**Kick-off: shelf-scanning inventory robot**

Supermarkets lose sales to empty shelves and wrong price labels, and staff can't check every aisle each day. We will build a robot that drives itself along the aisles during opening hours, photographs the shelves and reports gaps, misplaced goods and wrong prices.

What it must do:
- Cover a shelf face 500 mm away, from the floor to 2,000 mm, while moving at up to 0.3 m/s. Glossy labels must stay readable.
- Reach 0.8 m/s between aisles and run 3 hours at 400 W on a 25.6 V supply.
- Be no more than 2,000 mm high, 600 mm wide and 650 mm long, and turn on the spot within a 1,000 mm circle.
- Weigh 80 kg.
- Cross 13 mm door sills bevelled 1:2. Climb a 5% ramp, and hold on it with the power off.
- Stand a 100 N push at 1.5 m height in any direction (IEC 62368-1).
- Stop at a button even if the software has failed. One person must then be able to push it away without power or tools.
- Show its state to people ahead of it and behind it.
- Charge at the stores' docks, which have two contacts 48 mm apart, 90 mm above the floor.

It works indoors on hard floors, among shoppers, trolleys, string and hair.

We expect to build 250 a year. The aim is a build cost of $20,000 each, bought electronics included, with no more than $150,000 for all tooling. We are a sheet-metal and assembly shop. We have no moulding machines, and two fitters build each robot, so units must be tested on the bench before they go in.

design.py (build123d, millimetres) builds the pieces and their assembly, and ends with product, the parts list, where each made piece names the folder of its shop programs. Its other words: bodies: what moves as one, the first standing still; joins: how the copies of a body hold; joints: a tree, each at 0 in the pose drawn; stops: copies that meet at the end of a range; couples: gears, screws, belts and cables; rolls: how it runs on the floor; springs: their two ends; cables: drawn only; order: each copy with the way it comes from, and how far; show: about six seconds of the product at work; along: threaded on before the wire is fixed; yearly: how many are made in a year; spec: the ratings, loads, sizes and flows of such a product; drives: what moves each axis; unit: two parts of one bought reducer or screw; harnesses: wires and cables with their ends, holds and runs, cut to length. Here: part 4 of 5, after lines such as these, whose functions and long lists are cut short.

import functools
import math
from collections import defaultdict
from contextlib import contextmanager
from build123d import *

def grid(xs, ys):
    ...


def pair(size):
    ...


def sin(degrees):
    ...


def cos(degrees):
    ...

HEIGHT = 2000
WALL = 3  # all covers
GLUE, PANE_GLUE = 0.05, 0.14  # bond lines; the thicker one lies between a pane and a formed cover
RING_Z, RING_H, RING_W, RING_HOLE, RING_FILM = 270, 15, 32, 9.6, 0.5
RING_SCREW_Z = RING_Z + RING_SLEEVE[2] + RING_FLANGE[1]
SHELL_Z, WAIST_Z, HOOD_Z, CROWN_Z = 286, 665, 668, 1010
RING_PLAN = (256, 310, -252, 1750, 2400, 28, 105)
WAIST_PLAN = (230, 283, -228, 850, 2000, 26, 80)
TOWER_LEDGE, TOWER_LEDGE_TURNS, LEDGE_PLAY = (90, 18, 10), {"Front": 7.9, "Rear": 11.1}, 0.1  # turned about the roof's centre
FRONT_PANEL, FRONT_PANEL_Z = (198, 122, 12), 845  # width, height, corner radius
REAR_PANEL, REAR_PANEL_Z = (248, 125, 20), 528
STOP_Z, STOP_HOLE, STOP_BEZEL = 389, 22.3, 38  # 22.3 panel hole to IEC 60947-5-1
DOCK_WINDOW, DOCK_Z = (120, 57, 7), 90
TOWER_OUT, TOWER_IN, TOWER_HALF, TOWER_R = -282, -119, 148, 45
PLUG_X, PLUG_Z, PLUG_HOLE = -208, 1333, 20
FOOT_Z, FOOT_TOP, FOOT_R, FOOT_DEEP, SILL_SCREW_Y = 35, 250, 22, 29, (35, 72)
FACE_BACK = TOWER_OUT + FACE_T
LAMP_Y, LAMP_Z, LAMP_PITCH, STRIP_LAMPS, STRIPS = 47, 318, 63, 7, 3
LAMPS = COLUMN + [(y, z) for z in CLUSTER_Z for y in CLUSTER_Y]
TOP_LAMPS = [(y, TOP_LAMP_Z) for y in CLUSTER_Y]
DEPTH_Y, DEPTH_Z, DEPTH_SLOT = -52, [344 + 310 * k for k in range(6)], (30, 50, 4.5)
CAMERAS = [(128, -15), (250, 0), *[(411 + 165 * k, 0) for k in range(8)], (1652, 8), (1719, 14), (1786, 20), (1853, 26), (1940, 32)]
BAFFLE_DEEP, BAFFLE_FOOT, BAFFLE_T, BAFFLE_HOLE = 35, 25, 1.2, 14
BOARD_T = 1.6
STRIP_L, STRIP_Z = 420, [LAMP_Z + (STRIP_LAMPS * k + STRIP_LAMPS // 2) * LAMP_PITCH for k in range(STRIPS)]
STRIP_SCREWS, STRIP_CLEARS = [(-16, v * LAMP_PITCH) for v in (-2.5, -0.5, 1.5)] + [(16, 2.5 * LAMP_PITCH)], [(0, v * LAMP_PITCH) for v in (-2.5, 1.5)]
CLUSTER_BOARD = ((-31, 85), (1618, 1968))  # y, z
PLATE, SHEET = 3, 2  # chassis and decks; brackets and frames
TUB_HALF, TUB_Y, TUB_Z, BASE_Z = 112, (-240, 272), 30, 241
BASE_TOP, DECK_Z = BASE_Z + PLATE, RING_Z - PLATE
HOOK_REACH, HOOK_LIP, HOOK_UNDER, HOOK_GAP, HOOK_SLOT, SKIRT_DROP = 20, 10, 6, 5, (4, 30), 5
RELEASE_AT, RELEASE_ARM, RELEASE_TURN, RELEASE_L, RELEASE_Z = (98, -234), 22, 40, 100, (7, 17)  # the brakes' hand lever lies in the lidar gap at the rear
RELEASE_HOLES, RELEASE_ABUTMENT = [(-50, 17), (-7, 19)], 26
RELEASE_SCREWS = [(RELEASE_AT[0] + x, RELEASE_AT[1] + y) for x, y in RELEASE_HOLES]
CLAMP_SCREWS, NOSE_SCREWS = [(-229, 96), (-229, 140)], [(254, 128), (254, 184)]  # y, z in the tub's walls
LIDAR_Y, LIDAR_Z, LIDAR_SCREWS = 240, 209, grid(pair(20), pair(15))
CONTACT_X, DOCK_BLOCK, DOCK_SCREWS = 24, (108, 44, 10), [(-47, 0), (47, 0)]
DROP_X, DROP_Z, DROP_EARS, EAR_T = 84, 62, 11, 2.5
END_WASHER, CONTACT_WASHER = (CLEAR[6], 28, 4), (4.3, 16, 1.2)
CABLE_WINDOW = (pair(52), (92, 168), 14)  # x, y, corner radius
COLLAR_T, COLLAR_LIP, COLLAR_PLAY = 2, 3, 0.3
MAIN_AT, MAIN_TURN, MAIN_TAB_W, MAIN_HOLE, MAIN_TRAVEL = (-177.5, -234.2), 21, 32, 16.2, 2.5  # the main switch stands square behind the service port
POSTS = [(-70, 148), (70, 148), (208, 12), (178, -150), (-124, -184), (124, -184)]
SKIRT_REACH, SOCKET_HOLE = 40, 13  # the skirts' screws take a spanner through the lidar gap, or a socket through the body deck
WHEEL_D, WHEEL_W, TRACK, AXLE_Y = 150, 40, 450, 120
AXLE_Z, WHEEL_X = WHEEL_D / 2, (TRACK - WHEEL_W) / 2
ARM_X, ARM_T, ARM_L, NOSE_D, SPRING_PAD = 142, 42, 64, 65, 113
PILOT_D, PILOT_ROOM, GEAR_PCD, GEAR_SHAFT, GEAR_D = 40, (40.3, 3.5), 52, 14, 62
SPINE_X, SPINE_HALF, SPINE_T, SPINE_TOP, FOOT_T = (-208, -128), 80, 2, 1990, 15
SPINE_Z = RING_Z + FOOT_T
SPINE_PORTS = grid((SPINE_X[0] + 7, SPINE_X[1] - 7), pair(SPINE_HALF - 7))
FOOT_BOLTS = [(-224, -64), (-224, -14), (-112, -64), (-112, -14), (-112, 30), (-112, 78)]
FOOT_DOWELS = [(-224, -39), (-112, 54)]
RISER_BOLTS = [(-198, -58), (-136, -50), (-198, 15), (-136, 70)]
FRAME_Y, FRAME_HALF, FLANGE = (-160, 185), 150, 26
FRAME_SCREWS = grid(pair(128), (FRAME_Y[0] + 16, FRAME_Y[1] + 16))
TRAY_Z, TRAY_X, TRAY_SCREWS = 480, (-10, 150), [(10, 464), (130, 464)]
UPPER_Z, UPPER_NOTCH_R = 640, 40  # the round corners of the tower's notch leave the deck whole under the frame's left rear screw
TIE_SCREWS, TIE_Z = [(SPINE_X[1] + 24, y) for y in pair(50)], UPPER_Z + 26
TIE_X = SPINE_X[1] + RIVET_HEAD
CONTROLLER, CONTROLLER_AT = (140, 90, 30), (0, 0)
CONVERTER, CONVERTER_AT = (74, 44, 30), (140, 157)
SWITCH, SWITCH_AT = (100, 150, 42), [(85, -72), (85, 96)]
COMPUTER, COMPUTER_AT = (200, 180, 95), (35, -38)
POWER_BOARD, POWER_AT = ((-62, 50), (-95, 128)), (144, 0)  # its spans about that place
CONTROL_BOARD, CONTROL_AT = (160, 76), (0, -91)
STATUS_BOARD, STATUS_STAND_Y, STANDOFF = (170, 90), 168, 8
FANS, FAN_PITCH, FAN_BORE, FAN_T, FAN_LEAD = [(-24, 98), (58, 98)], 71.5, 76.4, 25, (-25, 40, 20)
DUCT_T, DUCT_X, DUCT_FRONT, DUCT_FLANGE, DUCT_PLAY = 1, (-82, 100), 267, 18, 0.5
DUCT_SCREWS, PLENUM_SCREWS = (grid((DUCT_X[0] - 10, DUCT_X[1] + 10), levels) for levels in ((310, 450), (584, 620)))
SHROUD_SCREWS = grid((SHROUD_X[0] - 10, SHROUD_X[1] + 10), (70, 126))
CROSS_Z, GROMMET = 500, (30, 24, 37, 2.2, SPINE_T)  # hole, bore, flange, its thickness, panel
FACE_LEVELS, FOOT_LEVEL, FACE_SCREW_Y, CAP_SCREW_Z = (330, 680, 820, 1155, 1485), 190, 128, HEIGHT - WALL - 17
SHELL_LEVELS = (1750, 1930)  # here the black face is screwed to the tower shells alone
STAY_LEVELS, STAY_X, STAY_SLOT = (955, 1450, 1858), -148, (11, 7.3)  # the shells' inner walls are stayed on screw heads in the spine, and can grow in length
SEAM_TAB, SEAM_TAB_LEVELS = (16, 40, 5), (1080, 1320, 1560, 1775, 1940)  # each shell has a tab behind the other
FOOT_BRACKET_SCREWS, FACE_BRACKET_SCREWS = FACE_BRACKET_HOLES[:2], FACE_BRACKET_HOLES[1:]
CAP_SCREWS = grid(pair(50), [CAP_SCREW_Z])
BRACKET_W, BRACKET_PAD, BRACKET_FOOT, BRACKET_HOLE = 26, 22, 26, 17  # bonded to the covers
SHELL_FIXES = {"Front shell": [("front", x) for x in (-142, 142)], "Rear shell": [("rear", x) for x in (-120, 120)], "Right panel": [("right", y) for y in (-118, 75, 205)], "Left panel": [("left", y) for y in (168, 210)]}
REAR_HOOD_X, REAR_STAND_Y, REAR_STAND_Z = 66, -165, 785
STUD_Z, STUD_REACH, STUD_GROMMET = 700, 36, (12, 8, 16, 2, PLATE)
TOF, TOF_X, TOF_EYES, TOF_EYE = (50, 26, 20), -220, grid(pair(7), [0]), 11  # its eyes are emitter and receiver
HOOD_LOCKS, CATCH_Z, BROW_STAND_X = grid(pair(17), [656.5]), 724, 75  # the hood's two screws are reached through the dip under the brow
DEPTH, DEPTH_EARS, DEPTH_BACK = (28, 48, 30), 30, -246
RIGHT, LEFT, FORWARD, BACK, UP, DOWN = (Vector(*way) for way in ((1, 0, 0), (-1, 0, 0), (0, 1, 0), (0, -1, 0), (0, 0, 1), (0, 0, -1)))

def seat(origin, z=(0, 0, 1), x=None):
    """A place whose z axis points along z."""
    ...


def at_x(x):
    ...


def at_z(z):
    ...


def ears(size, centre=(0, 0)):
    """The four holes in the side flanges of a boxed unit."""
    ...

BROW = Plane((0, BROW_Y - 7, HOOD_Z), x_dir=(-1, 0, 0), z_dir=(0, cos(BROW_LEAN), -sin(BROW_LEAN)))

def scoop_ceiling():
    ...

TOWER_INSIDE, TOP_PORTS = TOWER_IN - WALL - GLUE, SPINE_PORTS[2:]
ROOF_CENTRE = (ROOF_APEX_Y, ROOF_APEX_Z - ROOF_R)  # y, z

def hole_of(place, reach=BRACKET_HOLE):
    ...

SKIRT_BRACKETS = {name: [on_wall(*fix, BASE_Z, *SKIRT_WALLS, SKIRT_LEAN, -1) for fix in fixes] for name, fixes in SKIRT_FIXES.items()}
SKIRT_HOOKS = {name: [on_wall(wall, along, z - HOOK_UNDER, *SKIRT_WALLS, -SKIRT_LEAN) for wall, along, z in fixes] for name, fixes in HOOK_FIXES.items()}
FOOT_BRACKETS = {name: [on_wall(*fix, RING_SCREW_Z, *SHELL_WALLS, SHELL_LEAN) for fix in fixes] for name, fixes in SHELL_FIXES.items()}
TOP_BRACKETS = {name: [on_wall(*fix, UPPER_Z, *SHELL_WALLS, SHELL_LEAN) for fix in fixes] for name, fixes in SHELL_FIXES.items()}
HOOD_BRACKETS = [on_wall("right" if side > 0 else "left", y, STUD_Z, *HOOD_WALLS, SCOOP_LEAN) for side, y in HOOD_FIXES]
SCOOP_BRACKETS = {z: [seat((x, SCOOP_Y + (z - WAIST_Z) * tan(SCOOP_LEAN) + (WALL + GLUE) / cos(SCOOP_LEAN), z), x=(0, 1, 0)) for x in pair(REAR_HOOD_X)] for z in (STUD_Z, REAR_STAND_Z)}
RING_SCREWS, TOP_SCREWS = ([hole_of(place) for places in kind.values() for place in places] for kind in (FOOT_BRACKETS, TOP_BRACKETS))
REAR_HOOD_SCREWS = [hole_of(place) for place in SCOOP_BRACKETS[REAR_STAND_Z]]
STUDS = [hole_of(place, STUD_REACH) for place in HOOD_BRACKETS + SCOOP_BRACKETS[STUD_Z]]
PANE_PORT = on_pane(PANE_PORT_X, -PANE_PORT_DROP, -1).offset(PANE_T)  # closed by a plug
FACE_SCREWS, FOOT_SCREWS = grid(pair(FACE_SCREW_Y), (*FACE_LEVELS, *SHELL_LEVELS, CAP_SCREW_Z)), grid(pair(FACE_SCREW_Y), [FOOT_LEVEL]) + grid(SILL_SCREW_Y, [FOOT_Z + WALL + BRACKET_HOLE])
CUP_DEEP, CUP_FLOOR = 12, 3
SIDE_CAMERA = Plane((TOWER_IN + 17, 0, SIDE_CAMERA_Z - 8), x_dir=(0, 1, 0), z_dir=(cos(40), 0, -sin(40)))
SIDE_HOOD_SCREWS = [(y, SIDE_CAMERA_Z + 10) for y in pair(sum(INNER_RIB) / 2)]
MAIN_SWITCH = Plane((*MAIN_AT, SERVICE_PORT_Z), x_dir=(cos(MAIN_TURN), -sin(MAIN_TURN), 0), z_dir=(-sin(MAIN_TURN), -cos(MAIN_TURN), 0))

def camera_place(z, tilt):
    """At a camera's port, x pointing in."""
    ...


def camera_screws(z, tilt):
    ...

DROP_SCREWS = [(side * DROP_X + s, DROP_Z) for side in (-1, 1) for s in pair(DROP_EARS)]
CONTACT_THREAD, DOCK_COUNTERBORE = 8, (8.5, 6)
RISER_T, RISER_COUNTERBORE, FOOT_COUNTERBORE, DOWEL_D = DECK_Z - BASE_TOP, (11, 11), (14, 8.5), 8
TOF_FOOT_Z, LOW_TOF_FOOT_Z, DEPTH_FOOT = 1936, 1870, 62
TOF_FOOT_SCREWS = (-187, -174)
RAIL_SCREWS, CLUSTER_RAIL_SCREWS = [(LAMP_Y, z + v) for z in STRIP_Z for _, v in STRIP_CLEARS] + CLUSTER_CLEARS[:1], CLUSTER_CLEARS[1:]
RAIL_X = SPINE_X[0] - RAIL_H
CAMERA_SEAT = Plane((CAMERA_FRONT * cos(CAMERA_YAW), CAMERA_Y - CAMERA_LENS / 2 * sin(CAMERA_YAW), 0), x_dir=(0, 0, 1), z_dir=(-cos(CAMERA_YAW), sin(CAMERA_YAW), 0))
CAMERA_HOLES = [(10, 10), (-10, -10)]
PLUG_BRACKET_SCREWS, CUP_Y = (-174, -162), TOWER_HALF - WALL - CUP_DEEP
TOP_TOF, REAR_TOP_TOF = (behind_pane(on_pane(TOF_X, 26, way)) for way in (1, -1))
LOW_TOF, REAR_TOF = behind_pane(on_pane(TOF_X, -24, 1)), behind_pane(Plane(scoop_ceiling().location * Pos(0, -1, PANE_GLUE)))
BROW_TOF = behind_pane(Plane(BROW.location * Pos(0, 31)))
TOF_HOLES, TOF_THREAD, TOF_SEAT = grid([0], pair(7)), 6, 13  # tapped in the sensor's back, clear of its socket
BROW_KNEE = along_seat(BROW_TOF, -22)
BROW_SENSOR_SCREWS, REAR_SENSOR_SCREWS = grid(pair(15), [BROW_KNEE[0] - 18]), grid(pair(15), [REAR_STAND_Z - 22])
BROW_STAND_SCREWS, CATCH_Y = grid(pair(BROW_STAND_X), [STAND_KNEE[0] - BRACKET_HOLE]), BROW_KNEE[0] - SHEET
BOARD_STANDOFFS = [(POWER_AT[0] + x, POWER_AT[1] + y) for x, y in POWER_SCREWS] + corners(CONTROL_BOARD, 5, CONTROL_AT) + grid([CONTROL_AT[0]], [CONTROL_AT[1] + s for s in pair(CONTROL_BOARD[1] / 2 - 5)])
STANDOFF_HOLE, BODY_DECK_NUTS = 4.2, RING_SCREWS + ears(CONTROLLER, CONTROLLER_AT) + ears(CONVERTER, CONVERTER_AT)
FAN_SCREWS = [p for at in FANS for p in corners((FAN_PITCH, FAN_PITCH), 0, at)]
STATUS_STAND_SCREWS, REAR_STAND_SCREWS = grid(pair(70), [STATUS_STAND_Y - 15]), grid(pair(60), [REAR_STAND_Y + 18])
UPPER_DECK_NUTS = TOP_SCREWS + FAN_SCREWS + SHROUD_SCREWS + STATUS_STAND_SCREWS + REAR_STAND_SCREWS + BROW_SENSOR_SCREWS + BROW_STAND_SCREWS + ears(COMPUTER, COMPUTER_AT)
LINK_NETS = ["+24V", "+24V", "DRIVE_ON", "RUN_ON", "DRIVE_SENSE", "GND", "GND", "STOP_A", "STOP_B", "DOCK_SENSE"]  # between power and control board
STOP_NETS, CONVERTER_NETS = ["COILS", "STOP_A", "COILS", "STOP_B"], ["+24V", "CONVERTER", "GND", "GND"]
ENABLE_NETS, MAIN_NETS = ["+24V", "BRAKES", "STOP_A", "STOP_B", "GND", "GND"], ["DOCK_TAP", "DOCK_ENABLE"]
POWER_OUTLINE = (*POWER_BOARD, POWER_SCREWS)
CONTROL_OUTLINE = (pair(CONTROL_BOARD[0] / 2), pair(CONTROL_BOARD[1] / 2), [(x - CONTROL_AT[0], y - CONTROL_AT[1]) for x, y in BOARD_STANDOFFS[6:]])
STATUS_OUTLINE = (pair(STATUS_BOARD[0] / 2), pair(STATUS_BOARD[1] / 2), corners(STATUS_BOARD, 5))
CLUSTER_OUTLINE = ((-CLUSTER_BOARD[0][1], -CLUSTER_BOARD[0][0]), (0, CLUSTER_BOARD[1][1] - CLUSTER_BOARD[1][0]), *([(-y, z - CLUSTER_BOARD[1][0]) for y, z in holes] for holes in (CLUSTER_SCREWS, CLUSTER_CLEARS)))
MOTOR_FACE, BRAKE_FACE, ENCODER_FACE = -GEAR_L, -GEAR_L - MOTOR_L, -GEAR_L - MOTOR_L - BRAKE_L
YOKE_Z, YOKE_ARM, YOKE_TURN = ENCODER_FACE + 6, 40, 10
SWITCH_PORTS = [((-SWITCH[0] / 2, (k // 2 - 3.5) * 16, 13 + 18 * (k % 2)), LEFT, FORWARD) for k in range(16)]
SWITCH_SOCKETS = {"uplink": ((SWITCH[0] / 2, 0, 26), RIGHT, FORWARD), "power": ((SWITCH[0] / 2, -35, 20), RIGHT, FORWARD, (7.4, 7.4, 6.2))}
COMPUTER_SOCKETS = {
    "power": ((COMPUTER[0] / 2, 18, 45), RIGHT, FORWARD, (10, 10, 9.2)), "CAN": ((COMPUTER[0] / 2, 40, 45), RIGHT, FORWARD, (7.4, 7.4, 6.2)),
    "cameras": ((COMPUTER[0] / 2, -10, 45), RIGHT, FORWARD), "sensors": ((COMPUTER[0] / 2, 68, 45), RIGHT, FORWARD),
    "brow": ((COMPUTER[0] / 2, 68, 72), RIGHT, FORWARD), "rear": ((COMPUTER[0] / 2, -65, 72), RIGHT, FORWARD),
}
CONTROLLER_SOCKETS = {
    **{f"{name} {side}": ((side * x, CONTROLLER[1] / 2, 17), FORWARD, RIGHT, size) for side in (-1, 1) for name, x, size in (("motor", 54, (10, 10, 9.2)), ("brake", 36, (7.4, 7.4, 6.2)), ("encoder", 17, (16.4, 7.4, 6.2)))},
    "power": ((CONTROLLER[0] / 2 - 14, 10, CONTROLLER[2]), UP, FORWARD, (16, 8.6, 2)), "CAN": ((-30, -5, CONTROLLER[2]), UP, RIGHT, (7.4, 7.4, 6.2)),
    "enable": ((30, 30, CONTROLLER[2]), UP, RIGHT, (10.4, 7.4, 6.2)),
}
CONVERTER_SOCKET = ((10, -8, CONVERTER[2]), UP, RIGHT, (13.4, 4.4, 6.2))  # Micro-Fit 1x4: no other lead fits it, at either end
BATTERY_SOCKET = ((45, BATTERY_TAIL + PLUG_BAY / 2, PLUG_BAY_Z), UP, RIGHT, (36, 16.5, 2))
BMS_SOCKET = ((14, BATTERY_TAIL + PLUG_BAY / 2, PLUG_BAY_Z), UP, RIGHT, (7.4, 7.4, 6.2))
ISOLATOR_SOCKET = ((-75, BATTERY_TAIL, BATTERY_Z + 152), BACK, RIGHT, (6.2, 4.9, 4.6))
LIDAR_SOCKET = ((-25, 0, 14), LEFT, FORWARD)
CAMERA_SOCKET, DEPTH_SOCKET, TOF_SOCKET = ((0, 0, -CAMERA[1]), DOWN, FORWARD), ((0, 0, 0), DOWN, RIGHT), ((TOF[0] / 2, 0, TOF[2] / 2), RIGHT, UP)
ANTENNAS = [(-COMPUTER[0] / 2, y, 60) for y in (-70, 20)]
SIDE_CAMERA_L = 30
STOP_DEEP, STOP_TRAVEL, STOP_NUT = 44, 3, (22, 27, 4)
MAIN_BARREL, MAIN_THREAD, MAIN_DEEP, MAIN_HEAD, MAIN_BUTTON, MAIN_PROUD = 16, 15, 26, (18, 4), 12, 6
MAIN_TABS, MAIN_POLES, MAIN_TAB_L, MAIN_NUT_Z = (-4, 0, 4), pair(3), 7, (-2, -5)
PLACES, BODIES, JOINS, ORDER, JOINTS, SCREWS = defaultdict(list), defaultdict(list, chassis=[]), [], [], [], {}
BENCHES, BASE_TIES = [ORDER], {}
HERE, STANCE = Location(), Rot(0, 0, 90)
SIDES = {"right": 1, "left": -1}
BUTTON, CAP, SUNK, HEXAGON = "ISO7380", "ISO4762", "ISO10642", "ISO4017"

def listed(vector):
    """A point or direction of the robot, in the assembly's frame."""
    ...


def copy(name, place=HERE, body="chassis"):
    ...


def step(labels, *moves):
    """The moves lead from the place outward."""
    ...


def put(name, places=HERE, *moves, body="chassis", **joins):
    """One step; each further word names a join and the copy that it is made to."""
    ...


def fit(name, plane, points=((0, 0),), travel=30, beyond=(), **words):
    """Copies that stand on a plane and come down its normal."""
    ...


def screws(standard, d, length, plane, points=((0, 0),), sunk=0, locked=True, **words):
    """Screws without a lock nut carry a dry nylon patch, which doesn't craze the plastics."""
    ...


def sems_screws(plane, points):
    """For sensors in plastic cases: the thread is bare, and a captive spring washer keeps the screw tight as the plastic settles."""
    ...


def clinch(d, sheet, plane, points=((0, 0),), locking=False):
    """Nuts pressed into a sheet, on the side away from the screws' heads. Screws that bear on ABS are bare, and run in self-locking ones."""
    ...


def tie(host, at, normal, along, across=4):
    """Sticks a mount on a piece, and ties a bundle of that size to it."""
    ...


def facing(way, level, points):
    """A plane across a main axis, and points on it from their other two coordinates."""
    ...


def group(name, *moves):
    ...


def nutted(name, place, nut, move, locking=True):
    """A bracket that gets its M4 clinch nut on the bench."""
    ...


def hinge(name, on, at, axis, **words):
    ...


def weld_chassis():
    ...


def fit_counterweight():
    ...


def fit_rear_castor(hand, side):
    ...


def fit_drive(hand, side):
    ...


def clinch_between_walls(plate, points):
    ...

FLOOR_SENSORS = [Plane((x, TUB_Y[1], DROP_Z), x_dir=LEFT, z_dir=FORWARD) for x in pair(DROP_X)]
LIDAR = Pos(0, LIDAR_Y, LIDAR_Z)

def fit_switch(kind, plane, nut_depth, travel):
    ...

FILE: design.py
def fit_battery_and_nose():
    put("Battery", HERE, BACK * 350)
    with group("battery clamp", BACK * 60):
        clamp = put("Battery clamp")
        clinch_between_walls(clamp, CLAMP_SCREWS)
        put("Battery pad", HERE, FORWARD * 20, glue=clamp)
    with group("nose", FORWARD * 100):
        plate, inside = put("Nose plate"), TUB_Y[1] - SHEET
        clinch_between_walls(plate, NOSE_SCREWS)
        clinch(3, plate, *facing(BACK, inside, DROP_SCREWS))
        BASE_TIES.update(dock=tie(plate, (62, inside, 170), BACK, UP, 9.2), nose=tie(plate, (-62, inside, 150), BACK, UP))
        dock, contacts = Plane((0, TUB_Y[1], DOCK_Z), x_dir=RIGHT, z_dir=FORWARD), grid(pair(CONTACT_X), [DOCK_Z])
        insulator = fit("Dock block", dock)
        screws(BUTTON, 4, 12, dock.offset(DOCK_BLOCK[2] - DOCK_COUNTERBORE[1]), DOCK_SCREWS, locked=False)
        fit("Lock nut M4", *facing(BACK, inside, [(x, DOCK_Z + z) for x, z in DOCK_SCREWS]), travel=12)
        fit("Dock contact", *facing(FORWARD, TUB_Y[1] + DOCK_BLOCK[2], contacts), press=insulator)
        fit("Contact washer", *facing(BACK, TUB_Y[1], contacts))
        screws(CAP, 4, 8, *facing(BACK, TUB_Y[1] - CONTACT_WASHER[2], contacts))  # the dock leads' rings go under these heads now, before the rest of their harness
        for plane in FLOOR_SENSORS:
            fit("Floor sensor", plane)
            sems_screws(plane.offset(EAR_T), grid(pair(DROP_EARS), [0]))
        put("Lidar", LIDAR, UP * 30)
        sems_screws(*facing(DOWN, LIDAR_Z - SHEET, [(x, LIDAR_Y + y) for x, y in LIDAR_SCREWS]))
    for side in SIDES.values():
        screws(BUTTON, 5, 10, *facing(RIGHT * side, side * TUB_HALF, CLAMP_SCREWS + NOSE_SCREWS), sunk=170)
    fit_switch("Main", MAIN_SWITCH, PLATE + MAIN_NUT_Z[0], MAIN_TRAVEL)


def fit_cameras(low, high):
    for z, tilt in (camera for camera in CAMERAS if low < camera[0] < high):
        plane = Plane(camera_place(z, tilt) * CAMERA_SEAT.location)
        with group(f"camera at {z}", *([BACK * 80] if z > SPINE_Z else [BACK * 3, LEFT * 160])):
            put("Camera bracket", camera_place(z, tilt))
            put("Camera", plane.location, plane.z_dir * -18, Plane(camera_place(z, tilt)).x_dir * 22)  # along the bracket's leg until the lens is in its hole
            screws(BUTTON, 3, 6, plane.offset(SHEET), CAMERA_HOLES)
        screws(BUTTON, 3, 6, *facing(BACK, -SPINE_HALF - SHEET, camera_screws(z, tilt)))


def fit_board(name, plane, holes):
    board = fit(name, plane)
    screws(BUTTON, 3, 6, plane.offset(BOARD_T), holes)
    return board


def fit_boxed_unit(name, size, at, z):
    put(name, Pos(*at, z), UP * 30)
    screws(BUTTON, 4, 10, at_z(z + PLATE), ears(size, at))


def fit_navigation_sensor(bracket, plane):
    put(bracket)
    sensor = fit("Navigation sensor", plane)
    screws(BUTTON, 3, 6, Plane(plane.offset(-SHEET).origin, x_dir=plane.x_dir, z_dir=-plane.z_dir), TOF_HOLES)
    fit("Sensor gasket", plane.offset(TOF[2]), glue=sensor)


RELEASE, BOWDEN_D = Pos(*RELEASE_AT, BASE_TOP), 5
BOWDEN_X, BOWDEN_Z, BOWDEN_TIE_Y = RELEASE_AT[0] - RELEASE_ARM, BASE_TOP + sum(RELEASE_Z) / 2, -90
# The cable's sheath bears on the right brake's yoke and its wire pulls the left one's, so one lever frees both wheels
BOWDEN_WAY = [("brake release", (BOWDEN_X, RELEASE_AT[1] + 5, BOWDEN_Z), FORWARD), *(("chassis", (BOWDEN_X, y, BOWDEN_Z), FORWARD) for y in (RELEASE_AT[1] + RELEASE_ABUTMENT, BOWDEN_TIE_Y, 30)),
              ("chassis", (BOWDEN_X, 82, BASE_Z), (FORWARD + DOWN).normalized()), ("chassis", (BOWDEN_X, 112, 175), DOWN),
              *((f"{hand} brake yoke", (side * (ARM_X + YOKE_Z), AXLE_Y, AXLE_Z + YOKE_ARM), LEFT) for hand, side in SIDES.items())]


def fit_brake_release():
    parts = [copy("Release base", RELEASE), copy("Release lever", RELEASE, "brake release")]
    step(parts, UP * 30)
    screws(BUTTON, 4, 8, at_z(BASE_TOP + PLATE), RELEASE_SCREWS)
    hinge("brake release", "chassis", (*RELEASE_AT, BOWDEN_Z), UP, range=[0, RELEASE_TURN], holds_by=parts)


POWER_SEAT, CONTROL_SEAT = (Plane((*at, DECK_Z + STANDOFF)) for at in (POWER_AT, CONTROL_AT))


def fit_body_deck():
    riser = put("Tower riser", HERE, UP * 40)
    screws(CAP, 6, 20, at_z(DECK_Z - RISER_COUNTERBORE[1]), RISER_BOLTS)
    fit("Dowel", at_z(RING_Z - 18), FOOT_DOWELS, press=riser)
    fit_cameras(0, SPINE_Z)
    fit("Deck post", at_z(BASE_TOP), POSTS)
    with group("body deck", UP * 40):
        deck = put("Body deck")
        clinch(5, deck, *facing(DOWN, DECK_Z, FRAME_SCREWS))
        clinch(4, deck, *facing(DOWN, DECK_Z, BODY_DECK_NUTS))
        fit("Standoff", at_z(DECK_Z), BOARD_STANDOFFS, -20, press=deck)
        BASE_TIES.update(deck=tie(deck, (-80, 85, RING_Z), UP, FORWARD))
        tie(deck, (BOWDEN_X, BOWDEN_TIE_Y, DECK_Z), DOWN, FORWARD, BOWDEN_D)
    screws(BUTTON, 6, 35, at_z(RING_Z), POSTS)
    liner, inset, level = put("Base cable collar", HERE, UP * 50, glue=deck), COLLAR_PLAY + COLLAR_T, (BASE_Z + RING_Z) / 2
    BASE_TIES.update({hand: tie(liner, (side * (CABLE_WINDOW[0][1] - inset), 130, level), LEFT * side, (UP + BACK).normalized(), 9) for hand, side in SIDES.items()})
    BASE_TIES.update(charge=tie(liner, (16, CABLE_WINDOW[1][1] - inset, level), BACK, UP, 9.2))
    put("Battery cable collar", HERE, UP * 20, glue=deck)
    rings = [put(f"{where} light ring", HERE, UP * 30) for where in ("Front", "Side", "Rear")]
    fit("Ring sleeve", at_z(RING_Z), RING_SCREWS)
    screws(CAP, 4, 25, at_z(RING_SCREW_Z), RING_SCREWS)
    tape = put("Ring LED strip", HERE, UP * 30)  # its lit face is bonded to the rings with clear acrylic tape
    film = put("Ring diffuser", HERE, UP * 30)
    JOINS.extend([band, ring, "glue"] for band in (tape, film) for ring in rings)
    fit_boxed_unit("Motor controller", CONTROLLER, CONTROLLER_AT, RING_Z)
    fit_boxed_unit("Converter", CONVERTER, CONVERTER_AT, RING_Z)
    fit_board("Power board", POWER_SEAT, POWER_OUTLINE[2])
    fit_board("Control board", CONTROL_SEAT, CONTROL_OUTLINE[2])


def on_tower(x, y, z):
    """Facing the shelf."""
    return Plane((x, y, z), x_dir=BACK, z_dir=LEFT)


def fore_and_aft(z, way):
    return seat((0, 0, z), UP * way, RIGHT)


def raise_tower():
    with group("spine", UP * 60):
        spine = put("Spine")
        put("Tower foot", HERE, DOWN * 30)
        screws(CAP, 8, 20, *facing(DOWN, RING_Z + FOOT_COUNTERBORE[1], SPINE_PORTS))
        for way, x in zip((LEFT, RIGHT), SPINE_X):
            fit("Cable grommet", *facing(way, x, [(0, CROSS_Z)]), snap=spine)
        fit("Rivet nut M5", at_x(SPINE_X[1]), [(y, TIE_Z) for _, y in TIE_SCREWS], crimp=spine)
        fit("Rivet nut M4", *facing(LEFT, SPINE_X[0], CLUSTER_RAIL_SCREWS), crimp=spine)
    screws(CAP, 8, 35, at_z(SPINE_Z), FOOT_BOLTS)
    for z in DEPTH_Z:
        with group(f"depth sensor at {z}", LEFT * 80):
            clinch(3, put("Depth bracket", Pos(0, DEPTH_Y, z)), at_x(DEPTH_BACK + SHEET), [(DEPTH_Y, z + s) for s in pair(DEPTH_EARS)])
            fit("Shelf depth sensor", on_tower(DEPTH_BACK, DEPTH_Y, z))
            screws(BUTTON, 3, 8, on_tower(DEPTH_BACK - EAR_T, DEPTH_Y, z), grid([0], pair(DEPTH_EARS)))
        screws(BUTTON, 3, 6, on_tower(SPINE_X[0] - SHEET, DEPTH_Y, z + DEPTH_FOOT), grid(pair(8), [0]))
    fit_cameras(SPINE_Z, UPPER_Z)
    sensors = (("Top", TOP_TOF, 1, TOF_FOOT_Z), ("Low", LOW_TOF, 1, LOW_TOF_FOOT_Z), ("Rear top", REAR_TOP_TOF, -1, TOF_FOOT_Z))
    for k, (kind, plane, way, z) in enumerate(sensors):
        with group(f"tower sensor {k + 1}", FORWARD * way * 80):
            fit_navigation_sensor(f"{kind} sensor bracket", plane)
        screws(BUTTON, 3, 6, *facing(FORWARD * way, way * (SPINE_HALF + SHEET), grid(TOF_FOOT_SCREWS, [z])))
    fit("Side camera", SIDE_CAMERA, travel=40, glue=put("Side camera hood", HERE, RIGHT * 30))
    screws(BUTTON, 3, 6, at_x(SPINE_X[1] + EAR_T), SIDE_HOOD_SCREWS)
    for way in (1, -1):
        out, foot = FORWARD * way, grid(FOOT_BRACKET_SCREWS, [FOOT_LEVEL])
        for z in (FOOT_LEVEL, *FACE_LEVELS):
            nutted("Face bracket", fore_and_aft(z, way), seat((FACE_BACK + SHEET + PLATE, FACE_SCREW_Y, 0), RIGHT), LEFT * 130)
        nutted("Plug bracket", fore_and_aft(PLUG_Z, way), seat((PLUG_X, CUP_Y - PLATE, 0), BACK), out * 70)
        screws(BUTTON, 4, 8, *facing(out, way * (SPINE_HALF + PLATE), grid(FACE_BRACKET_SCREWS, FACE_LEVELS) + grid(PLUG_BRACKET_SCREWS, [PLUG_Z])))
        screws(CAP, 4, 8, *facing(out, way * SPINE_HALF, grid([STAY_X], STAY_LEVELS)))
        screws(BUTTON, 4, 12, *facing(out, way * (SPINE_HALF + PLATE), foot), locked=False, beyond=(out * 55, LEFT * 110))
        fit("Lock nut M4", *facing(-out, way * (SPINE_HALF - PLATE), foot), travel=12)


def fit_lamps():
    for rail in ("Lamp rail", "Cluster rail"):
        put(rail, HERE, LEFT * 60)
    screws(CAP, 4, 40, *facing(LEFT, RAIL_X, RAIL_SCREWS))
    screws(CAP, 4, 45, *facing(LEFT, RAIL_X, CLUSTER_RAIL_SCREWS))
    boards = [fit_board("Lamp board", on_tower(RAIL_X, LAMP_Y, z), STRIP_SCREWS) for z in STRIP_Z]
    boards.append(fit_board("Cluster board", on_tower(RAIL_X, 0, CLUSTER_BOARD[1][0]), CLUSTER_OUTLINE[2]))
    for k, lamp in enumerate(LAMPS + TOP_LAMPS):
        plane = on_tower(RAIL_X - BOARD_T, *lamp)
        funnel = fit("Lamp baffle" if lamp in LAMPS else "Top lamp baffle", plane, glue=boards[min(k // STRIP_LAMPS, STRIPS)])
        fit("Lamp lens", plane.offset(BAFFLE_T), travel=40, glue=funnel)


REAR_STATUS = Plane((0, FRAME_Y[0] + SHEET - STANDOFF, REAR_PANEL_Z), x_dir=RIGHT, z_dir=BACK)
FRONT_STATUS = Plane((0, STATUS_STAND_Y - SHEET + STANDOFF, FRONT_PANEL_Z), x_dir=LEFT, z_dir=FORWARD)


def fit_status_board(plane, sheet):
    fit("Standoff", plane.offset(-STANDOFF), STATUS_OUTLINE[2], -20, press=sheet)
    fit_board("Status board", plane, STATUS_OUTLINE[2])


def fit_intake(panel):
    clinch(4, panel, *facing(BACK, FRAME_Y[1], DUCT_SCREWS))
    with group("fan plenum", BACK * 40):
        clinch(4, put("Fan plenum"), *facing(BACK, FRAME_Y[1] - DUCT_T, PLENUM_SCREWS))
    put("Intake duct", HERE, FORWARD * 60)
    screws(BUTTON, 4, 8, *facing(FORWARD, FRAME_Y[1] + SHEET + DUCT_T, DUCT_SCREWS + PLENUM_SCREWS))


def fit_frame():
    for name, y, way in (("Rear frame", FRAME_Y[0], BACK), ("Front frame", FRAME_Y[1], FORWARD)):
        with group(name.lower(), UP * 30, way * 150):
            panel = put(name)
            clinch(5, panel, *facing(DOWN, UPPER_Z - PLATE - SHEET, [p for p in FRAME_SCREWS if abs(p[1] - y) < FLANGE]))
            if way == BACK:
                fit_status_board(REAR_STATUS, panel)
            else:
                fit_intake(panel)
    screws(BUTTON, 5, 10, at_z(RING_Z + SHEET), FRAME_SCREWS)
    with group("switch tray", RIGHT * 280):
        tray = put("Switch tray")
        for way, y in ((FORWARD, FRAME_Y[0] + 2 * SHEET), (BACK, FRAME_Y[1] - SHEET)):
            clinch(5, tray, *facing(way, y, TRAY_SCREWS))
        clinch(4, tray, *facing(DOWN, TRAY_Z - SHEET, [point for at in SWITCH_AT for point in ears(SWITCH, at)]))
        for at in SWITCH_AT:
            fit_boxed_unit("Network switch", SWITCH, at, TRAY_Z)
    screws(BUTTON, 5, 10, *facing(BACK, FRAME_Y[0], TRAY_SCREWS))
    screws(BUTTON, 5, 10, *facing(FORWARD, FRAME_Y[1] + SHEET, TRAY_SCREWS), sunk=DUCT_FRONT - FRAME_Y[1])
    with group("upper deck", UP * 10, RIGHT * 500):
        deck = put("Upper deck")
        clinch(5, deck, *facing(DOWN, UPPER_Z - PLATE, TIE_SCREWS))
        clinch(4, deck, *facing(DOWN, UPPER_Z - PLATE, UPPER_DECK_NUTS))
        for name in ("Computer cable collar", "Fan cable collar"):
            put(name, HERE, UP * 20, glue=deck)
        fit("Stud grommet", at_z(UPPER_Z), STUDS, snap=deck)
    screws(BUTTON, 5, 10, at_z(UPPER_Z), FRAME_SCREWS)
    put("Spine tie", HERE, (UP + RIGHT) * 40)
    screws(BUTTON, 5, 16, at_x(TIE_X + PLATE), [(y, TIE_Z) for _, y in TIE_SCREWS])
    screws(BUTTON, 5, 10, at_z(UPPER_Z + PLATE), TIE_SCREWS)


def fit_upper_deck():
    fit_boxed_unit("Computer", COMPUTER, COMPUTER_AT, UPPER_Z)
    put("Antenna", [Pos(*COMPUTER_AT, UPPER_Z) * seat(at, LEFT, UP) for at in ANTENNAS], LEFT * 12)
    for hand, at in zip(("left", "right"), FANS):
        step([copy("Fan frame", Pos(*at, UPPER_Z)), copy("Fan rotor", Pos(*at, UPPER_Z), f"{hand} fan")], UP * 120)
        hinge(f"{hand} fan", "chassis", (*at, UPPER_Z + FAN_T / 2), UP)
    screws(BUTTON, 4, 30, at_z(UPPER_Z + FAN_T), FAN_SCREWS)
    put("Cooling shroud", HERE, UP * 180)
    screws(BUTTON, 4, 8, at_z(UPPER_Z + DUCT_T), SHROUD_SCREWS)
    with group("status stand", UP * 120):
        fit_status_board(FRONT_STATUS, put("Status stand"))
    with group("rear stand", UP * 120):
        stand = put("Rear stand")
        clinch(4, stand, *facing(BACK, REAR_STAND_Y - SHEET, REAR_SENSOR_SCREWS))
        clinch(4, stand, *facing(DOWN, REAR_STAND_Z - SHEET, REAR_HOOD_SCREWS))
    screws(BUTTON, 4, 8, at_z(UPPER_Z + SHEET), STATUS_STAND_SCREWS + REAR_STAND_SCREWS)


def bond(name, places, cover):
    """The brackets are pinned by their holes in the cover's trimming nest while the methacrylate cures."""
    return [put(name, place, Plane(place).x_dir * 30, glue=cover) for place in places]


def bond_nutted(name, places, cover, reach=BRACKET_HOLE, locking=True):
    JOINS.extend([[nutted(name, place, Pos(reach, 0, SHEET), Plane(place).x_dir * 30, locking), cover, "glue"] for place in places])


def fit_studs(places, cover):
    for place in places:
        number = STUDS.index(hole_of(place, STUD_REACH)) + 1
        with group(f"hood stud {number}", Plane(place).x_dir * 30):
            bracket = put("Hood stud bracket", place)
            put("Hood stud", place * Pos(STUD_REACH, 0), DOWN * 40, snap=f"Stud grommet-{number}")
            screws(BUTTON, 4, 10, at_z(STUD_Z + PLATE), [hole_of(place, STUD_REACH)])
        JOINS.append([bracket, cover, "glue"])


TAIL_WAY = Vector(0, RING_Z + RING_H - WAIST_Z - 1, WAIST_PLAN[2] - RING_PLAN[2]).normalized()
STOP = Plane((0, RING_PLAN[2] + WALL / 2 - (STOP_Z - RING_Z - RING_H) * TAIL_WAY.Z / TAIL_WAY.Y, STOP_Z), x_dir=RIGHT, z_dir=TAIL_WAY).offset(WALL / 2)
OUTWARD = {"Front": FORWARD, "Rear": BACK, "Right": RIGHT, "Left": LEFT}


def fit_lower_covers():
    for name, places in SKIRT_BRACKETS.items():
        with group(name.lower(), DOWN * SKIRT_DROP, OUTWARD[name.split()[0]] * 130):
            skirt = put(name)
            bond_nutted("Skirt bracket", places, skirt, SKIRT_REACH, locking=False)
            bond("Skirt hook", SKIRT_HOOKS[name], skirt)
            if name == "Front skirt":
                put("Dock bezel", HERE, BACK * 60, glue=skirt)
        screws(HEXAGON, 4, 8, at_z(BASE_TOP), [hole_of(place, SKIRT_REACH) for place in places], sunk=RING_Z - BASE_TOP)
    for name in SHELL_FIXES:
        with group(name.lower(), UP * 5, OUTWARD[name.split()[0]] * 130):
            shell = put(name)
            bond("Shell foot bracket", FOOT_BRACKETS[name], shell)
            bond("Shell top bracket", TOP_BRACKETS[name], shell)
            if name == "Front shell":
                put("Lip tray", HERE, BACK * 60, glue=shell)
            if name == "Rear shell":
                put("Rear status lens", HERE, FORWARD * 100, glue=shell)
                fit_switch("Stop", STOP, WALL + GLUE + STOP_NUT[2], STOP_TRAVEL)
    screws(BUTTON, 4, 8, at_z(UPPER_Z + SHEET), TOP_SCREWS, sunk=300)


def behind_face(way, levels):
    return [seat((FACE_BACK, way * (TOWER_HALF - WALL - GLUE), z), RIGHT, BACK * way) for z in levels]

def fit_tower_covers():
    for end, way in (("Front", 1), ("Rear", -1)):
        out = FORWARD * way
        with group(f"{end.lower()} tower strip", LEFT * 100):
            bond("Tower shell bracket", behind_face(way, FACE_LEVELS[:2]), put("Tower strip", Pos(out * (TOWER_HALF - WALL / 2))))
        with group(f"{end.lower()} tower shell", out * 330):
            shell = put(f"{end} tower shell")
            bond("Tower shell bracket", behind_face(way, FACE_LEVELS[2:]), shell)
            bond_nutted("Tower shell bracket", behind_face(way, SHELL_LEVELS), shell)
            bond("Tower stay", [seat((TOWER_INSIDE, way * (SPINE_HALF + SHEET), z), -out, LEFT) for z in STAY_LEVELS], shell)
            bond("Tower top bracket", [seat((TOWER_INSIDE, way * TOP_PORTS[1][1], SPINE_TOP + SHEET), DOWN, LEFT)], shell)
            fit("Seam tab", on_tower(TOWER_INSIDE, 0, way * (SEAM_TAB[1] / 2 + 2)), grid([0], SEAM_TAB_LEVELS), glue=shell)
            put("Tower ledge", Pos(0, *ROOF_CENTRE) * Rot(TOWER_LEDGE_TURNS[end], 0, 0), RIGHT * 30, glue=shell)
            fit("Plug cup", *facing(out, way * CUP_Y, [(PLUG_X, PLUG_Z)]), -30, glue=shell)
            frame = put(f"{end} window frame", HERE, out * 50, glue=shell)
            pane = put("Top window" if way > 0 else "Rear top window", HERE, out * 50, glue=frame)
            if way < 0:
                fit("Window plug", PANE_PORT, snap=pane)
        screws(BUTTON, 4, 10, *facing(out, way * (CUP_Y + CUP_FLOOR), [(PLUG_X, PLUG_Z)]), sunk=CUP_DEEP, locked=False)
        fit("Tower plug", *facing(out, way * TOWER_HALF, [(PLUG_X, PLUG_Z)]), snap=shell)
    screws(BUTTON, 8, 16, at_z(SPINE_TOP + SHEET), TOP_PORTS)
    with group("tower cap", UP * 60):
        cap, under = put("Tower cap"), HEIGHT - WALL
        bond_nutted("Tower shell bracket", [seat((FACE_BACK, y, under), RIGHT, DOWN) for y in pair(FACE_SCREW_Y)], cap)
        bond("Tower shell bracket", [seat((SPINE_X[0], y, under), LEFT, DOWN) for y, _ in CAP_SCREWS], cap)
    screws(BUTTON, 4, 8, *facing(LEFT, SPINE_X[0] - SHEET, CAP_SCREWS), sunk=SPINE_X[0] - TOWER_OUT)
    with group("foot frame", LEFT * 60):
        frame = put("Foot frame")
        bond("Tower shell bracket", behind_face(1, [FOOT_LEVEL]) + behind_face(-1, [FOOT_LEVEL]), frame)
        bond_nutted("Tower shell bracket", [seat((FACE_BACK, y, FOOT_Z + WALL), RIGHT, UP) for y in SILL_SCREW_Y], frame)
    for name in ("Foot panel", "Sensor face"):
        put(name, HERE, LEFT * 50)
    screws(SUNK, 4, 16, *facing(LEFT, TOWER_OUT, FACE_SCREWS + FOOT_SCREWS), locked=False)


def fit_hoods():
    with group("rear hood", UP * 17, BACK * 28, UP * 28, BACK * 130):
        hood = put("Rear hood")
        fit_studs(SCOOP_BRACKETS[STUD_Z], hood)
        bond("Hood top bracket", SCOOP_BRACKETS[REAR_STAND_Z], hood)
        put("Roof ledge", HERE, FORWARD * 100, glue=hood)
        put("Rear window", HERE, scoop_ceiling().z_dir * 30, glue=hood)
    screws(BUTTON, 4, 8, at_z(REAR_STAND_Z + SHEET), REAR_HOOD_SCREWS)
    with group("rear sensor", FORWARD * 60, UP * 100):
        fit_navigation_sensor("Rear sensor bracket", REAR_TOF)
    screws(BUTTON, 4, 8, *facing(FORWARD, REAR_STAND_Y + SHEET, REAR_SENSOR_SCREWS))
    with group("brow", UP * 100):
        plate = put("Brow plate")
        put("Brow window", HERE, BROW.z_dir * 30, glue=plate)
        put("Brow stand", [Pos(x, 0) for x in pair(BROW_STAND_X)], BACK * 60, glue=plate)
    with group("brow sensor", BROW.z_dir * -20, UP * 100):
        fit_navigation_sensor("Brow sensor bracket", BROW_TOF)
    screws(BUTTON, 4, 8, at_z(UPPER_Z + SHEET), BROW_STAND_SCREWS + BROW_SENSOR_SCREWS)
    wire_hood_sensors()
    with group("hood", UP * 320, RIGHT * 500):
        hood = put("Hood")
        put("Front status lens", HERE, BACK * 60, glue=hood)
        put("Vent strip", HERE, LEFT * 30, glue=hood)
        with group("hood catch", BACK * 60):
            catch = clinch(4, put("Hood catch"), *facing(BACK, CATCH_Y - SHEET, HOOD_LOCKS))
        JOINS.append([catch, hood, "glue"])
        fit_studs(HOOD_BRACKETS, hood)
    screws(BUTTON, 4, 8, *facing(FORWARD, BROW_KNEE[0], HOOD_LOCKS), sunk=60)


# ---------------------------------------------------------------- wiring
HARNESSES, PATCH_D, LABEL = [], 3.8, "a printed sleeve names the socket"
# Free lengths of each harness, in the order of its runs
FREE_LENGTHS = {
    "Right drive": [210, 215, 220, 90, 90, 95],
    "Left drive": [210, 215, 220, 90, 90, 95],
    "Battery": [110, 130, 70],
    "Battery CAN": [135, 145],
    "Converter": [255],
    "Main switch": [100, 105],
    "Drive supply": [90],
    "Drive enable": [85],
    "Dock enable": [85, 125, 130, 85, 125],
    "Dock": [125, 85, 170, 185],
    "Floor sensors": [110, 230, 260, 180],
    "Sensors": [160, 105, 105, 105, 105, 135, 269, 311, 311, 311, 290, 290, 110, 106, 301, 301, 301, 301, 110, 155, 350, 145, 105, 100, 100, 95, 95, 95, 95, 100, 100],
    "Side camera": [1570],
    "Cameras": [180, 80, 72, 145, 100, 100, 100, 100, 100, 100, 70, 66, 72, 78, 90, 155, 151, 95, 66, 54, 53, 65, 100, 165, 165, 165, 165, 165, 62, 140, 110, 110, 102, 102, 96, 96, 92, 92, 89, 92, 96, 96, 102, 102, 110, 110],
    "Lamps": [170, 195, 236, 206, 211, 241, 185, 181, 95, 100, 90, 95],
    "Board link": [70],
    "Drive CAN": [125],
    "Computer CAN": [230, 290],
    "Computer supply": [205, 260],
    "Camera switch supply": [265],
    "Camera uplink": [230],
    "Sensor switch supply": [255],
    "Sensor uplink": [245],
    "Brow sensor": [220, 135],
    "Rear sensor": [275],
    "Rear status": [190, 50],
    "Light ring": [140],
    "Stop": [155, 200],
    "Front status and fans": [210, 300, 240, 125, 95, 165],
}


def on_board(name, number, count=1):
    return {"board": f"{name} board-{count}", "ref": f"J{number}", "keyed": LABEL}


def on_unit(name, count, by, socket, place=None, **words):
    """An end on a bought unit, from its socket in the unit's own coordinates."""
    place, (at, out, row) = place or Plane(PLACES[name][count - 1]), socket[:3]
    way = lambda vector: listed(place.from_local_coords(Vector(vector)) - place.origin)
    return {"on": f"{name}-{count}", "by": by, "at": listed(place.from_local_coords(at)), "out": way(out), "row": way(row), "keyed": LABEL, **words}


def patches(count):
    return PATCH_D * (1.2 * math.sqrt(count) if count > 1 else 1)


def patch(start, end):
    return {"kind": "slim Cat6", "d": PATCH_D, "from": start, "to": end, "amps": 0.2}


def harness(name, ends, runs, holds=None, **conductors):
    """Four wires or more go in a braid, and trunks of patch cables are tied."""
    lengths, laid = iter(FREE_LENGTHS[name]), []
    for run in runs:
        via = [part for stop in run[:-1] for part in ([stop, next(lengths)] if isinstance(stop, str) else [listed(stop)])] + [run[-1]]
        cover = "braid" if len(conductors.get("wires", ())) > 3 else "ties" if "cables" in conductors and not {run[0], run[-1]} & set(ends) else None
        laid.append({"via": via, "cover": cover} if cover else via)
    HARNESSES.append({"name": name, "after": BODIES["chassis"][-1], "ends": ends, "holds": holds or {}, "runs": laid, **conductors})


def straight(nets, size, colours, amps, ends=("a", "b")):
    """Wires from pin to like pin."""
    return [[net, *(f"{end}.{pin}" for end in ends), f"{size} {colour}", amps] for pin, (net, colour) in enumerate(zip(nets, colours.split()), 1)]


def link(name, a, b, way=(), holds=None, **conductors):
    harness(name, {"a": a, "b": b}, [["a", *way, "b"]], holds, **(conductors or {"cables": [patch("a", "b")]}))


def cable(kind, d, nets, amps, ends=("a", "b")):
    colours = "red black white brown green yellow grey pink blue".split()
    return [{"kind": kind, "d": d, "from": ends[0], "to": ends[1], "cores": [[net, str(pin), str(pin), colours[pin - 1], amps] for pin, net in enumerate(nets, 1)]}]


CAN_CABLE = cable("3x0.22 twisted screened CAN cable", 4, ("CANH", "CANL", "GND"), 0.05)


def wire_base():
    controller = lambda socket, by: on_unit("Motor controller", 1, by, CONTROLLER_SOCKETS[socket])
    for k, (hand, side) in enumerate(SIDES.items(), 1):
        lead = lambda part, radius, z: on_unit(f"Motor {part}", k, "lead", ((radius * cos(50), -side * radius * sin(50), z), (cos(50), -side * sin(50), 0), UP))
        nets = lambda names: [f"{hand[0].upper()}_{net}" for net in names.split()]
        leads = {"motor": lead("stator", GEAR_D / 2, BRAKE_FACE + 8), "brake": lead("brake", 23, ENCODER_FACE + 11), "encoder": lead("encoder", 21, ENCODER_FACE - 4)}
        plugs = {f"{name} plug": controller(f"{name} {side}", by) for name, by in zip(leads, ("Mini-Fit 2x2", "Micro-Fit 2", "Micro-Fit 2x5"))}
        runs = [[name, (side * x, 190, 160), "collar"] for name, x in zip(leads, (52, 33, 22))] + [["collar", plug] for plug in plugs]
        wires = straight(nets("U V W"), "AWG16 silicone", "yellow green blue", 7, ("motor", "motor plug")) + straight(nets("BRAKE+ BRAKE-"), "AWG22 silicone", "red black", 0.3, ("brake", "brake plug"))
        feedback = cable("9x0.08 screened drag-chain cable", 4.2, nets("5V 0V H1 H2 H3 A+ A- B+ B-"), 0.1, ("encoder", "encoder plug"))
        harness(f"{hand.title()} drive", leads | plugs, runs, {"collar": BASE_TIES[hand]}, wires=wires, cables=feedback)
    # A tie on each face of the frame keeps the pack's lead off the cut edges
    holds = {"frame": tie("Rear frame-1", (44, FRAME_Y[0], 295), BACK, UP, 11), "post": tie("Rear frame-1", (130, FRAME_Y[0] + SHEET, 325), FORWARD, (RIGHT + DOWN).normalized(), 11)}
    link("Battery", on_unit("Battery", 1, "SB50", BATTERY_SOCKET), on_board("Power", 1), [(42, -178, DECK_Z), "frame", (70, FRAME_Y[0], 340), "post"], holds, wires=straight(("GND", "+BATT"), "6 mm2 silicone", "black red", 27))
    link("Battery CAN", on_unit("Battery", 1, "Micro-Fit 2x2", BMS_SOCKET), on_board("Control", 9), [(23, -176, DECK_Z), "frame", (26, FRAME_Y[0], 325)], {"frame": tie("Rear frame-1", (22, FRAME_Y[0], 295), BACK, UP)}, cables=CAN_CABLE)
    link("Converter", on_board("Power", 9), on_unit("Converter", 1, "Micro-Fit 1x4", CONVERTER_SOCKET), wires=straight(CONVERTER_NETS, "AWG20", "red orange black black", 2.7))
    poles = [on_unit("Main switch", 1, "solder", ((sum(MAIN_TABS[:2]) / 2, y, -MAIN_DEEP - MAIN_TAB_L), DOWN, RIGHT), MAIN_SWITCH, pitch=MAIN_TABS[2]) for y in MAIN_POLES]
    link("Main switch", poles[0], on_unit("Battery", 1, "JST PH 2", ISOLATOR_SOCKET), [(-142, -172, 190), "wall", (-98, -247, 214)], {"wall": tie("Tub wall-2", (-TUB_HALF, -212, 205), LEFT, BACK, 3)}, wires=straight(("ENABLE+", "ENABLE-"), "AWG24", "white black", 0.01))
    link("Drive supply", on_board("Power", 2), controller("power", "XT60"), wires=straight(("GND", "DRIVE"), "AWG12 silicone", "black red", 14))
    link("Drive enable", on_board("Power", 10), controller("enable", "Micro-Fit 2x3"), wires=straight(ENABLE_NETS, "AWG22", "red brown orange yellow black black", 0.6))
    holds = {"wall": tie("Tub wall-2", (-TUB_HALF, -148, 205), LEFT, FORWARD, 3), "deck": tie("Body deck-1", (-114, -112, RING_Z), UP, RIGHT, 3)}
    holds |= {f"controller {k}": tie("Motor controller-1", (*at, RING_Z + CONTROLLER[2]), UP, way, 3) for k, (at, way) in enumerate((((-56, -25), FORWARD), ((0, 30), (FORWARD + RIGHT).normalized())), 1)}
    link("Dock enable", poles[1], on_board("Power", 11), ["wall", (-145, -114, 255), "deck", (-88, -62, 305), "controller 1", "controller 2"], holds, wires=straight(MAIN_NETS, "AWG24", "red violet", 0.05))
    rings = {pole: {"on": f"Contact washer-{k}", "by": "ring M4", "at": listed((x, TUB_Y[1] - CONTACT_WASHER[2], DOCK_Z)), "out": listed(UP), "row": listed(BACK)} for k, (pole, x) in enumerate(zip(("minus", "plus"), pair(CONTACT_X)), 1)}
    harness("Dock", {"board": on_board("Power", 3), **rings}, [["minus", (5, 250, 135), "nose"], ["plus", (36, 250, 130), "nose"], ["nose", (56, 225, 210), (30, 175, 218), "collar", (70, 120, 335), "board"]], {"nose": BASE_TIES["dock"], "collar": BASE_TIES["charge"]},
            wires=[["GND", "board.1", "minus.1", "AWG12 silicone black", 15], ["DOCK", "board.2", "plus.1", "AWG12 silicone red", 15]])
    sensors = {hand: on_unit("Floor sensor", k, "JST PH 3", ((0, 0, 0), DOWN, RIGHT)) for k, hand in enumerate(("left", "right"), 1)}
    holds = {name: BASE_TIES[name] for name in ("nose", "deck")}
    pins = (("GND", "left.3", "blue"), ("FLOOR_L", "left.2", "black"), ("LIGHTS", "left.1", "brown"), ("LIGHTS", "right.1", "brown"), ("FLOOR_R", "right.2", "black"), ("GND", "right.3", "blue"))
    harness("Floor sensors", {"board": on_board("Control", 8), **sensors}, [["left", "nose"], ["right", (0, 235, 62), "nose"], ["nose", (-68, 215, 195), (-40, 158, 250), (-62, 130, 295), "deck", (-78, 10, 315), "board"]], holds,
            wires=[[net, f"board.{pin}", to, f"AWG26 {colour}", 0.03] for pin, (net, to, colour) in enumerate(pins, 1)])


TRUNK_X, LAMP_TRUNK_X, FAN_OUT_X = SPINE_X[1] - 13.5, SPINE_X[0] + 13.5, -75  # the mounts lie wholly on the flat
CAMERA_TIES = [305, 305, 455, None, *(z - 70 for z, _ in CAMERAS[4:10]), 1596, 1659, 1712, 1765, 1830]  # where each camera's cable joins the trunk


def to_switch(name, count, units, runs, holds):
    """Patch cables from a network switch, which part at a breakout before its ports."""
    first = (len(SWITCH_PORTS) - len(units)) // 2
    ports = {f"port {k + 1}": on_unit("Network switch", count, "RJ45", SWITCH_PORTS[k]) for k in range(first, first + len(units))}
    holds["fan"] = {"at": listed((FAN_OUT_X, SWITCH_AT[count - 1][1], CROSS_Z + 2)), "along": listed(RIGHT)}
    harness(name, ports | units, runs + [["fan", port] for port in ports], holds, cables=[patch(*ends) for ends in zip(ports, units)])


def tower_sensor(count):
    """An angled plug whose cable hangs down."""
    return on_unit("Navigation sensor", count, "RJ45", TOF_SOCKET, exit=listed(min(pair(Plane(PLACES["Navigation sensor"][count - 1]).y_dir), key=UP.dot)))


def wire_cameras():
    units = {f"camera {k}": on_unit("Camera", k, "RJ45", CAMERA_SOCKET) for k in range(1, len(CAMERAS) + 1)} | {"rear top": tower_sensor(3)}
    joins = [*CAMERA_TIES, CAMERA_TIES[-1]]
    lower, upper = CAMERA_TIES[1:3], [*CAMERA_TIES[:3:-1], 610]
    holds = {f"z{z}": tie("Spine-1", (TRUNK_X, -SPINE_HALF, z), BACK, UP, patches(sum(1 for h in joins if h and (h - z) * (z - CROSS_Z) >= 0))) for z in lower + upper}
    to_switch("Cameras", 1, units, [[unit, f"z{z}" if z else "fan"] for unit, z in zip(units, joins)] + [[*(f"z{z}" for z in trunk), "fan"] for trunk in (lower, upper)], holds)


def wire_sensors():
    units = {f"depth {k}": on_unit("Shelf depth sensor", k, "RJ45", DEPTH_SOCKET, exit=listed(DOWN)) for k in range(1, len(DEPTH_Z) + 1)}
    places = [(0, 425, 1), *((0, z - 85, 5 - k) for k, z in enumerate(DEPTH_Z[1:-1])), (DEPTH_Y, 1760, 1)]
    holds = {f"outer {k}": tie("Spine-1", (SPINE_X[0], y, z), LEFT, UP, patches(count)) for k, (y, z, count) in enumerate(places, 1)}
    through = lambda y, dz: [(x, y, CROSS_Z + dz) for x in (SPINE_X[0] - 8, SPINE_X[1] + 6)]
    runs = [list(ends) for ends in zip(units, holds)] + [["outer 6", (SPINE_X[0] - 12, -28, 1660), *list(holds)[-2:0:-1], *through(0, 0), "fan"], ["outer 1", *through(-2, -8), "fan"]]
    front = {f"front {z}": tie("Spine-1", (TRUNK_X, SPINE_HALF, z), FORWARD, UP, patches(2)) for z in range(1780, 579, -300)}
    units |= {"front top": tower_sensor(1), "front low": tower_sensor(2), "lidar": on_unit("Lidar", 1, "RJ45", LIDAR_SOCKET)}
    holds |= front | {"top": tie("Spine-1", (TRUNK_X, SPINE_HALF, 1886), FORWARD, UP), "frame": tie("Front frame-1", (-128, FRAME_Y[1], 410), BACK, UP)}
    runs += [["front top", "top", *front, "fan"], ["front low", "front 1780"], ["lidar", (-85, 200, 220), (-28, 160, 255), (-80, 165, 335), "frame", "fan"]]
    to_switch("Sensors", 2, units, runs, holds)
    port = on_unit("Network switch", 2, "RJ45", SWITCH_PORTS[1], fitted_in_place=True)  # crimped on once the lead is down the spine
    link("Side camera", on_unit("Side camera", 1, "mould", ((0, 0, -SIDE_CAMERA_L), DOWN, RIGHT)), port, [(-175, 0, 1800), (-170, -20, 600), (SPINE_X[1] + 6, -8, CROSS_Z + 3)])


def wire_lamps():
    boards = {f"lamps {k}": on_board("Lamp", 1, k) for k in range(1, STRIPS + 1)} | {"cluster": on_board("Cluster", 1)}
    holds = {"inner": tie("Spine-1", (SPINE_X[1], 30, 375), RIGHT, FORWARD, 5)} | {f"z{z}": tie("Spine-1", (LAMP_TRUNK_X, SPINE_HALF, z), FORWARD, UP) for z in (475, 710, 915, 1125, 1365, 1550, 1730)}
    runs = [["board", "inner", (SPINE_X[1] - 5, SPINE_HALF + 18, 390), *list(holds)[1:]]] + [[f"z{z}", end] for z, end in zip((475, 915, 1365, 1730), boards)]
    wires = [[net, f"board.{k + 4 * pin}", f"{end}.{pin + 1}", f"AWG24 {colour}", 0.65 if end == "cluster" else 0.32] for k, end in enumerate(boards, 1) for pin, (net, colour) in enumerate((("LAMP_24V>+24V", "red"), ("LAMPS>GND", "black")))]
    harness("Lamps", {"board": on_board("Control", 4), **boards}, runs, holds, wires=wires)


def computer(socket, by="RJ45"):
    return on_unit("Computer", 1, by, COMPUTER_SOCKETS[socket])


def wire_hood_sensors():
    link("Rear sensor", on_unit("Navigation sensor", 4, "RJ45", TOF_SOCKET), computer("rear"), [(172, -135, 790)])
    link("Brow sensor", on_unit("Navigation sensor", 5, "RJ45", TOF_SOCKET), computer("brow"), ["deck"], {"deck": tie("Upper deck-1", (168, 125, UPPER_Z), UP, FORWARD)})


def wire_body():
    supply = lambda net, size, amps: straight((net, net, "GND", "GND"), size, "red red black black", amps)
    lights = straight(("LIGHTS>+24V", "GREEN", "BLUE"), "AWG24", "red green blue", 0.3)
    link("Board link", on_board("Power", 7), on_board("Control", 1), wires=straight(LINK_NETS, "AWG22", "red red white grey blue black black orange yellow violet", 1.3))
    link("Drive CAN", on_board("Control", 3), on_unit("Motor controller", 1, "Micro-Fit 2x2", CONTROLLER_SOCKETS["CAN"]), cables=CAN_CABLE)
    link("Computer CAN", on_board("Control", 2), computer("CAN", "Micro-Fit 2x2"), ["tray", (196, -12, 540), (192, 2, 640)], {"tray": tie("Switch tray-1", (135, -30, TRAY_Z - SHEET), DOWN, RIGHT)}, cables=CAN_CABLE)
    link("Computer supply", on_board("Power", 4), computer("power", "Mini-Fit 2x2"), ["tray", (172, 0, 540), (178, -20, 640)], {"tray": tie("Switch tray-1", (135, 12, TRAY_Z - SHEET), DOWN, RIGHT, 6)}, wires=supply("COMPUTER", "AWG18", 2.5))
    for k, (name, net, outlet) in enumerate((("Camera", "NET_B", 6), ("Sensor", "NET_A", 5)), 1):
        link(f"{name} switch supply", on_board("Power", outlet), on_unit("Network switch", k, "Micro-Fit 2x2", SWITCH_SOCKETS["power"]), wires=supply(net, "AWG20", 1.2))
        port = name.lower() + "s"
        link(f"{name} uplink", on_unit("Network switch", k, "RJ45", SWITCH_SOCKETS["uplink"]), computer(port), [(192, COMPUTER_AT[1] + COMPUTER_SOCKETS[port][0][1], UPPER_Z)])
    link("Rear status", on_board("Control", 6), on_board("Status", 1), ["frame"], {"frame": tie("Rear frame-1", (62, FRAME_Y[0], 452), BACK, UP)}, wires=lights)
    tape = on_unit("Ring LED strip", 1, "lead", ((0, RING_PLAN[2] + RING_W + 1.5, RING_Z + 8), FORWARD, RIGHT))
    link("Light ring", on_board("Control", 7), tape, [(-10, FRAME_Y[0], 318)], wires=straight(("LIGHTS", "GREEN", "BLUE"), "AWG24", "red green blue", 0.3))
    switch = on_unit("Stop switch", 1, "screw", ((0, 0, -STOP_DEEP), DOWN, RIGHT), STOP, pitch=4)
    link("Stop", on_board("Power", 8), switch, ["frame", (50, -115, 385)], {"frame": tie("Rear frame-1", (128, FRAME_Y[0] + SHEET, 380), FORWARD, RIGHT)}, wires=straight(STOP_NETS, "AWG22", "red orange red yellow", 0.1))
    fans = {f"fan {k}": on_unit("Fan frame", k, "lead", (FAN_LEAD, FORWARD, RIGHT)) for k in (1, 2)}
    holds = {"frame": tie("Rear frame-1", (-40, FRAME_Y[0] + SHEET, 455), FORWARD, UP), "deck": tie("Upper deck-1", (-95, 0, UPPER_Z - PLATE), DOWN, FORWARD), "stand": tie("Status stand-1", (-72, STATUS_STAND_Y - SHEET, 730), BACK, UP)}
    runs = [["a", "frame", (-55, -120, 600), "deck", (-103, 120, UPPER_Z), "stand", (-100, 170, 785), "b"], *([fan, "stand"] for fan in fans)]
    wires = lights + [[net, f"a.{pin + 3}", f"{fan}.{pin}", f"AWG26 {colour}", 0.1] for fan in fans for pin, net, colour in ((1, "LIGHTS", "red"), (2, "FANS", "black"))]
    harness("Front status and fans", {"a": on_board("Control", 5), "b": on_board("Status", 1, 2), **fans}, runs, holds, wires=wires)


weld_chassis()
fit_counterweight()
for hand, side in SIDES.items():
    fit_rear_castor(hand, side)
    fit_drive(hand, side)
fit_battery_and_nose()
fit_brake_release()
fit_body_deck()
raise_tower()
fit_frame()
fit_upper_deck()
wire_base()
wire_sensors()
fit_cameras(UPPER_Z, HEIGHT)
wire_cameras()
fit_lamps()
wire_lamps()
wire_body()
fit_tower_covers()
fit_lower_covers()
fit_hoods()
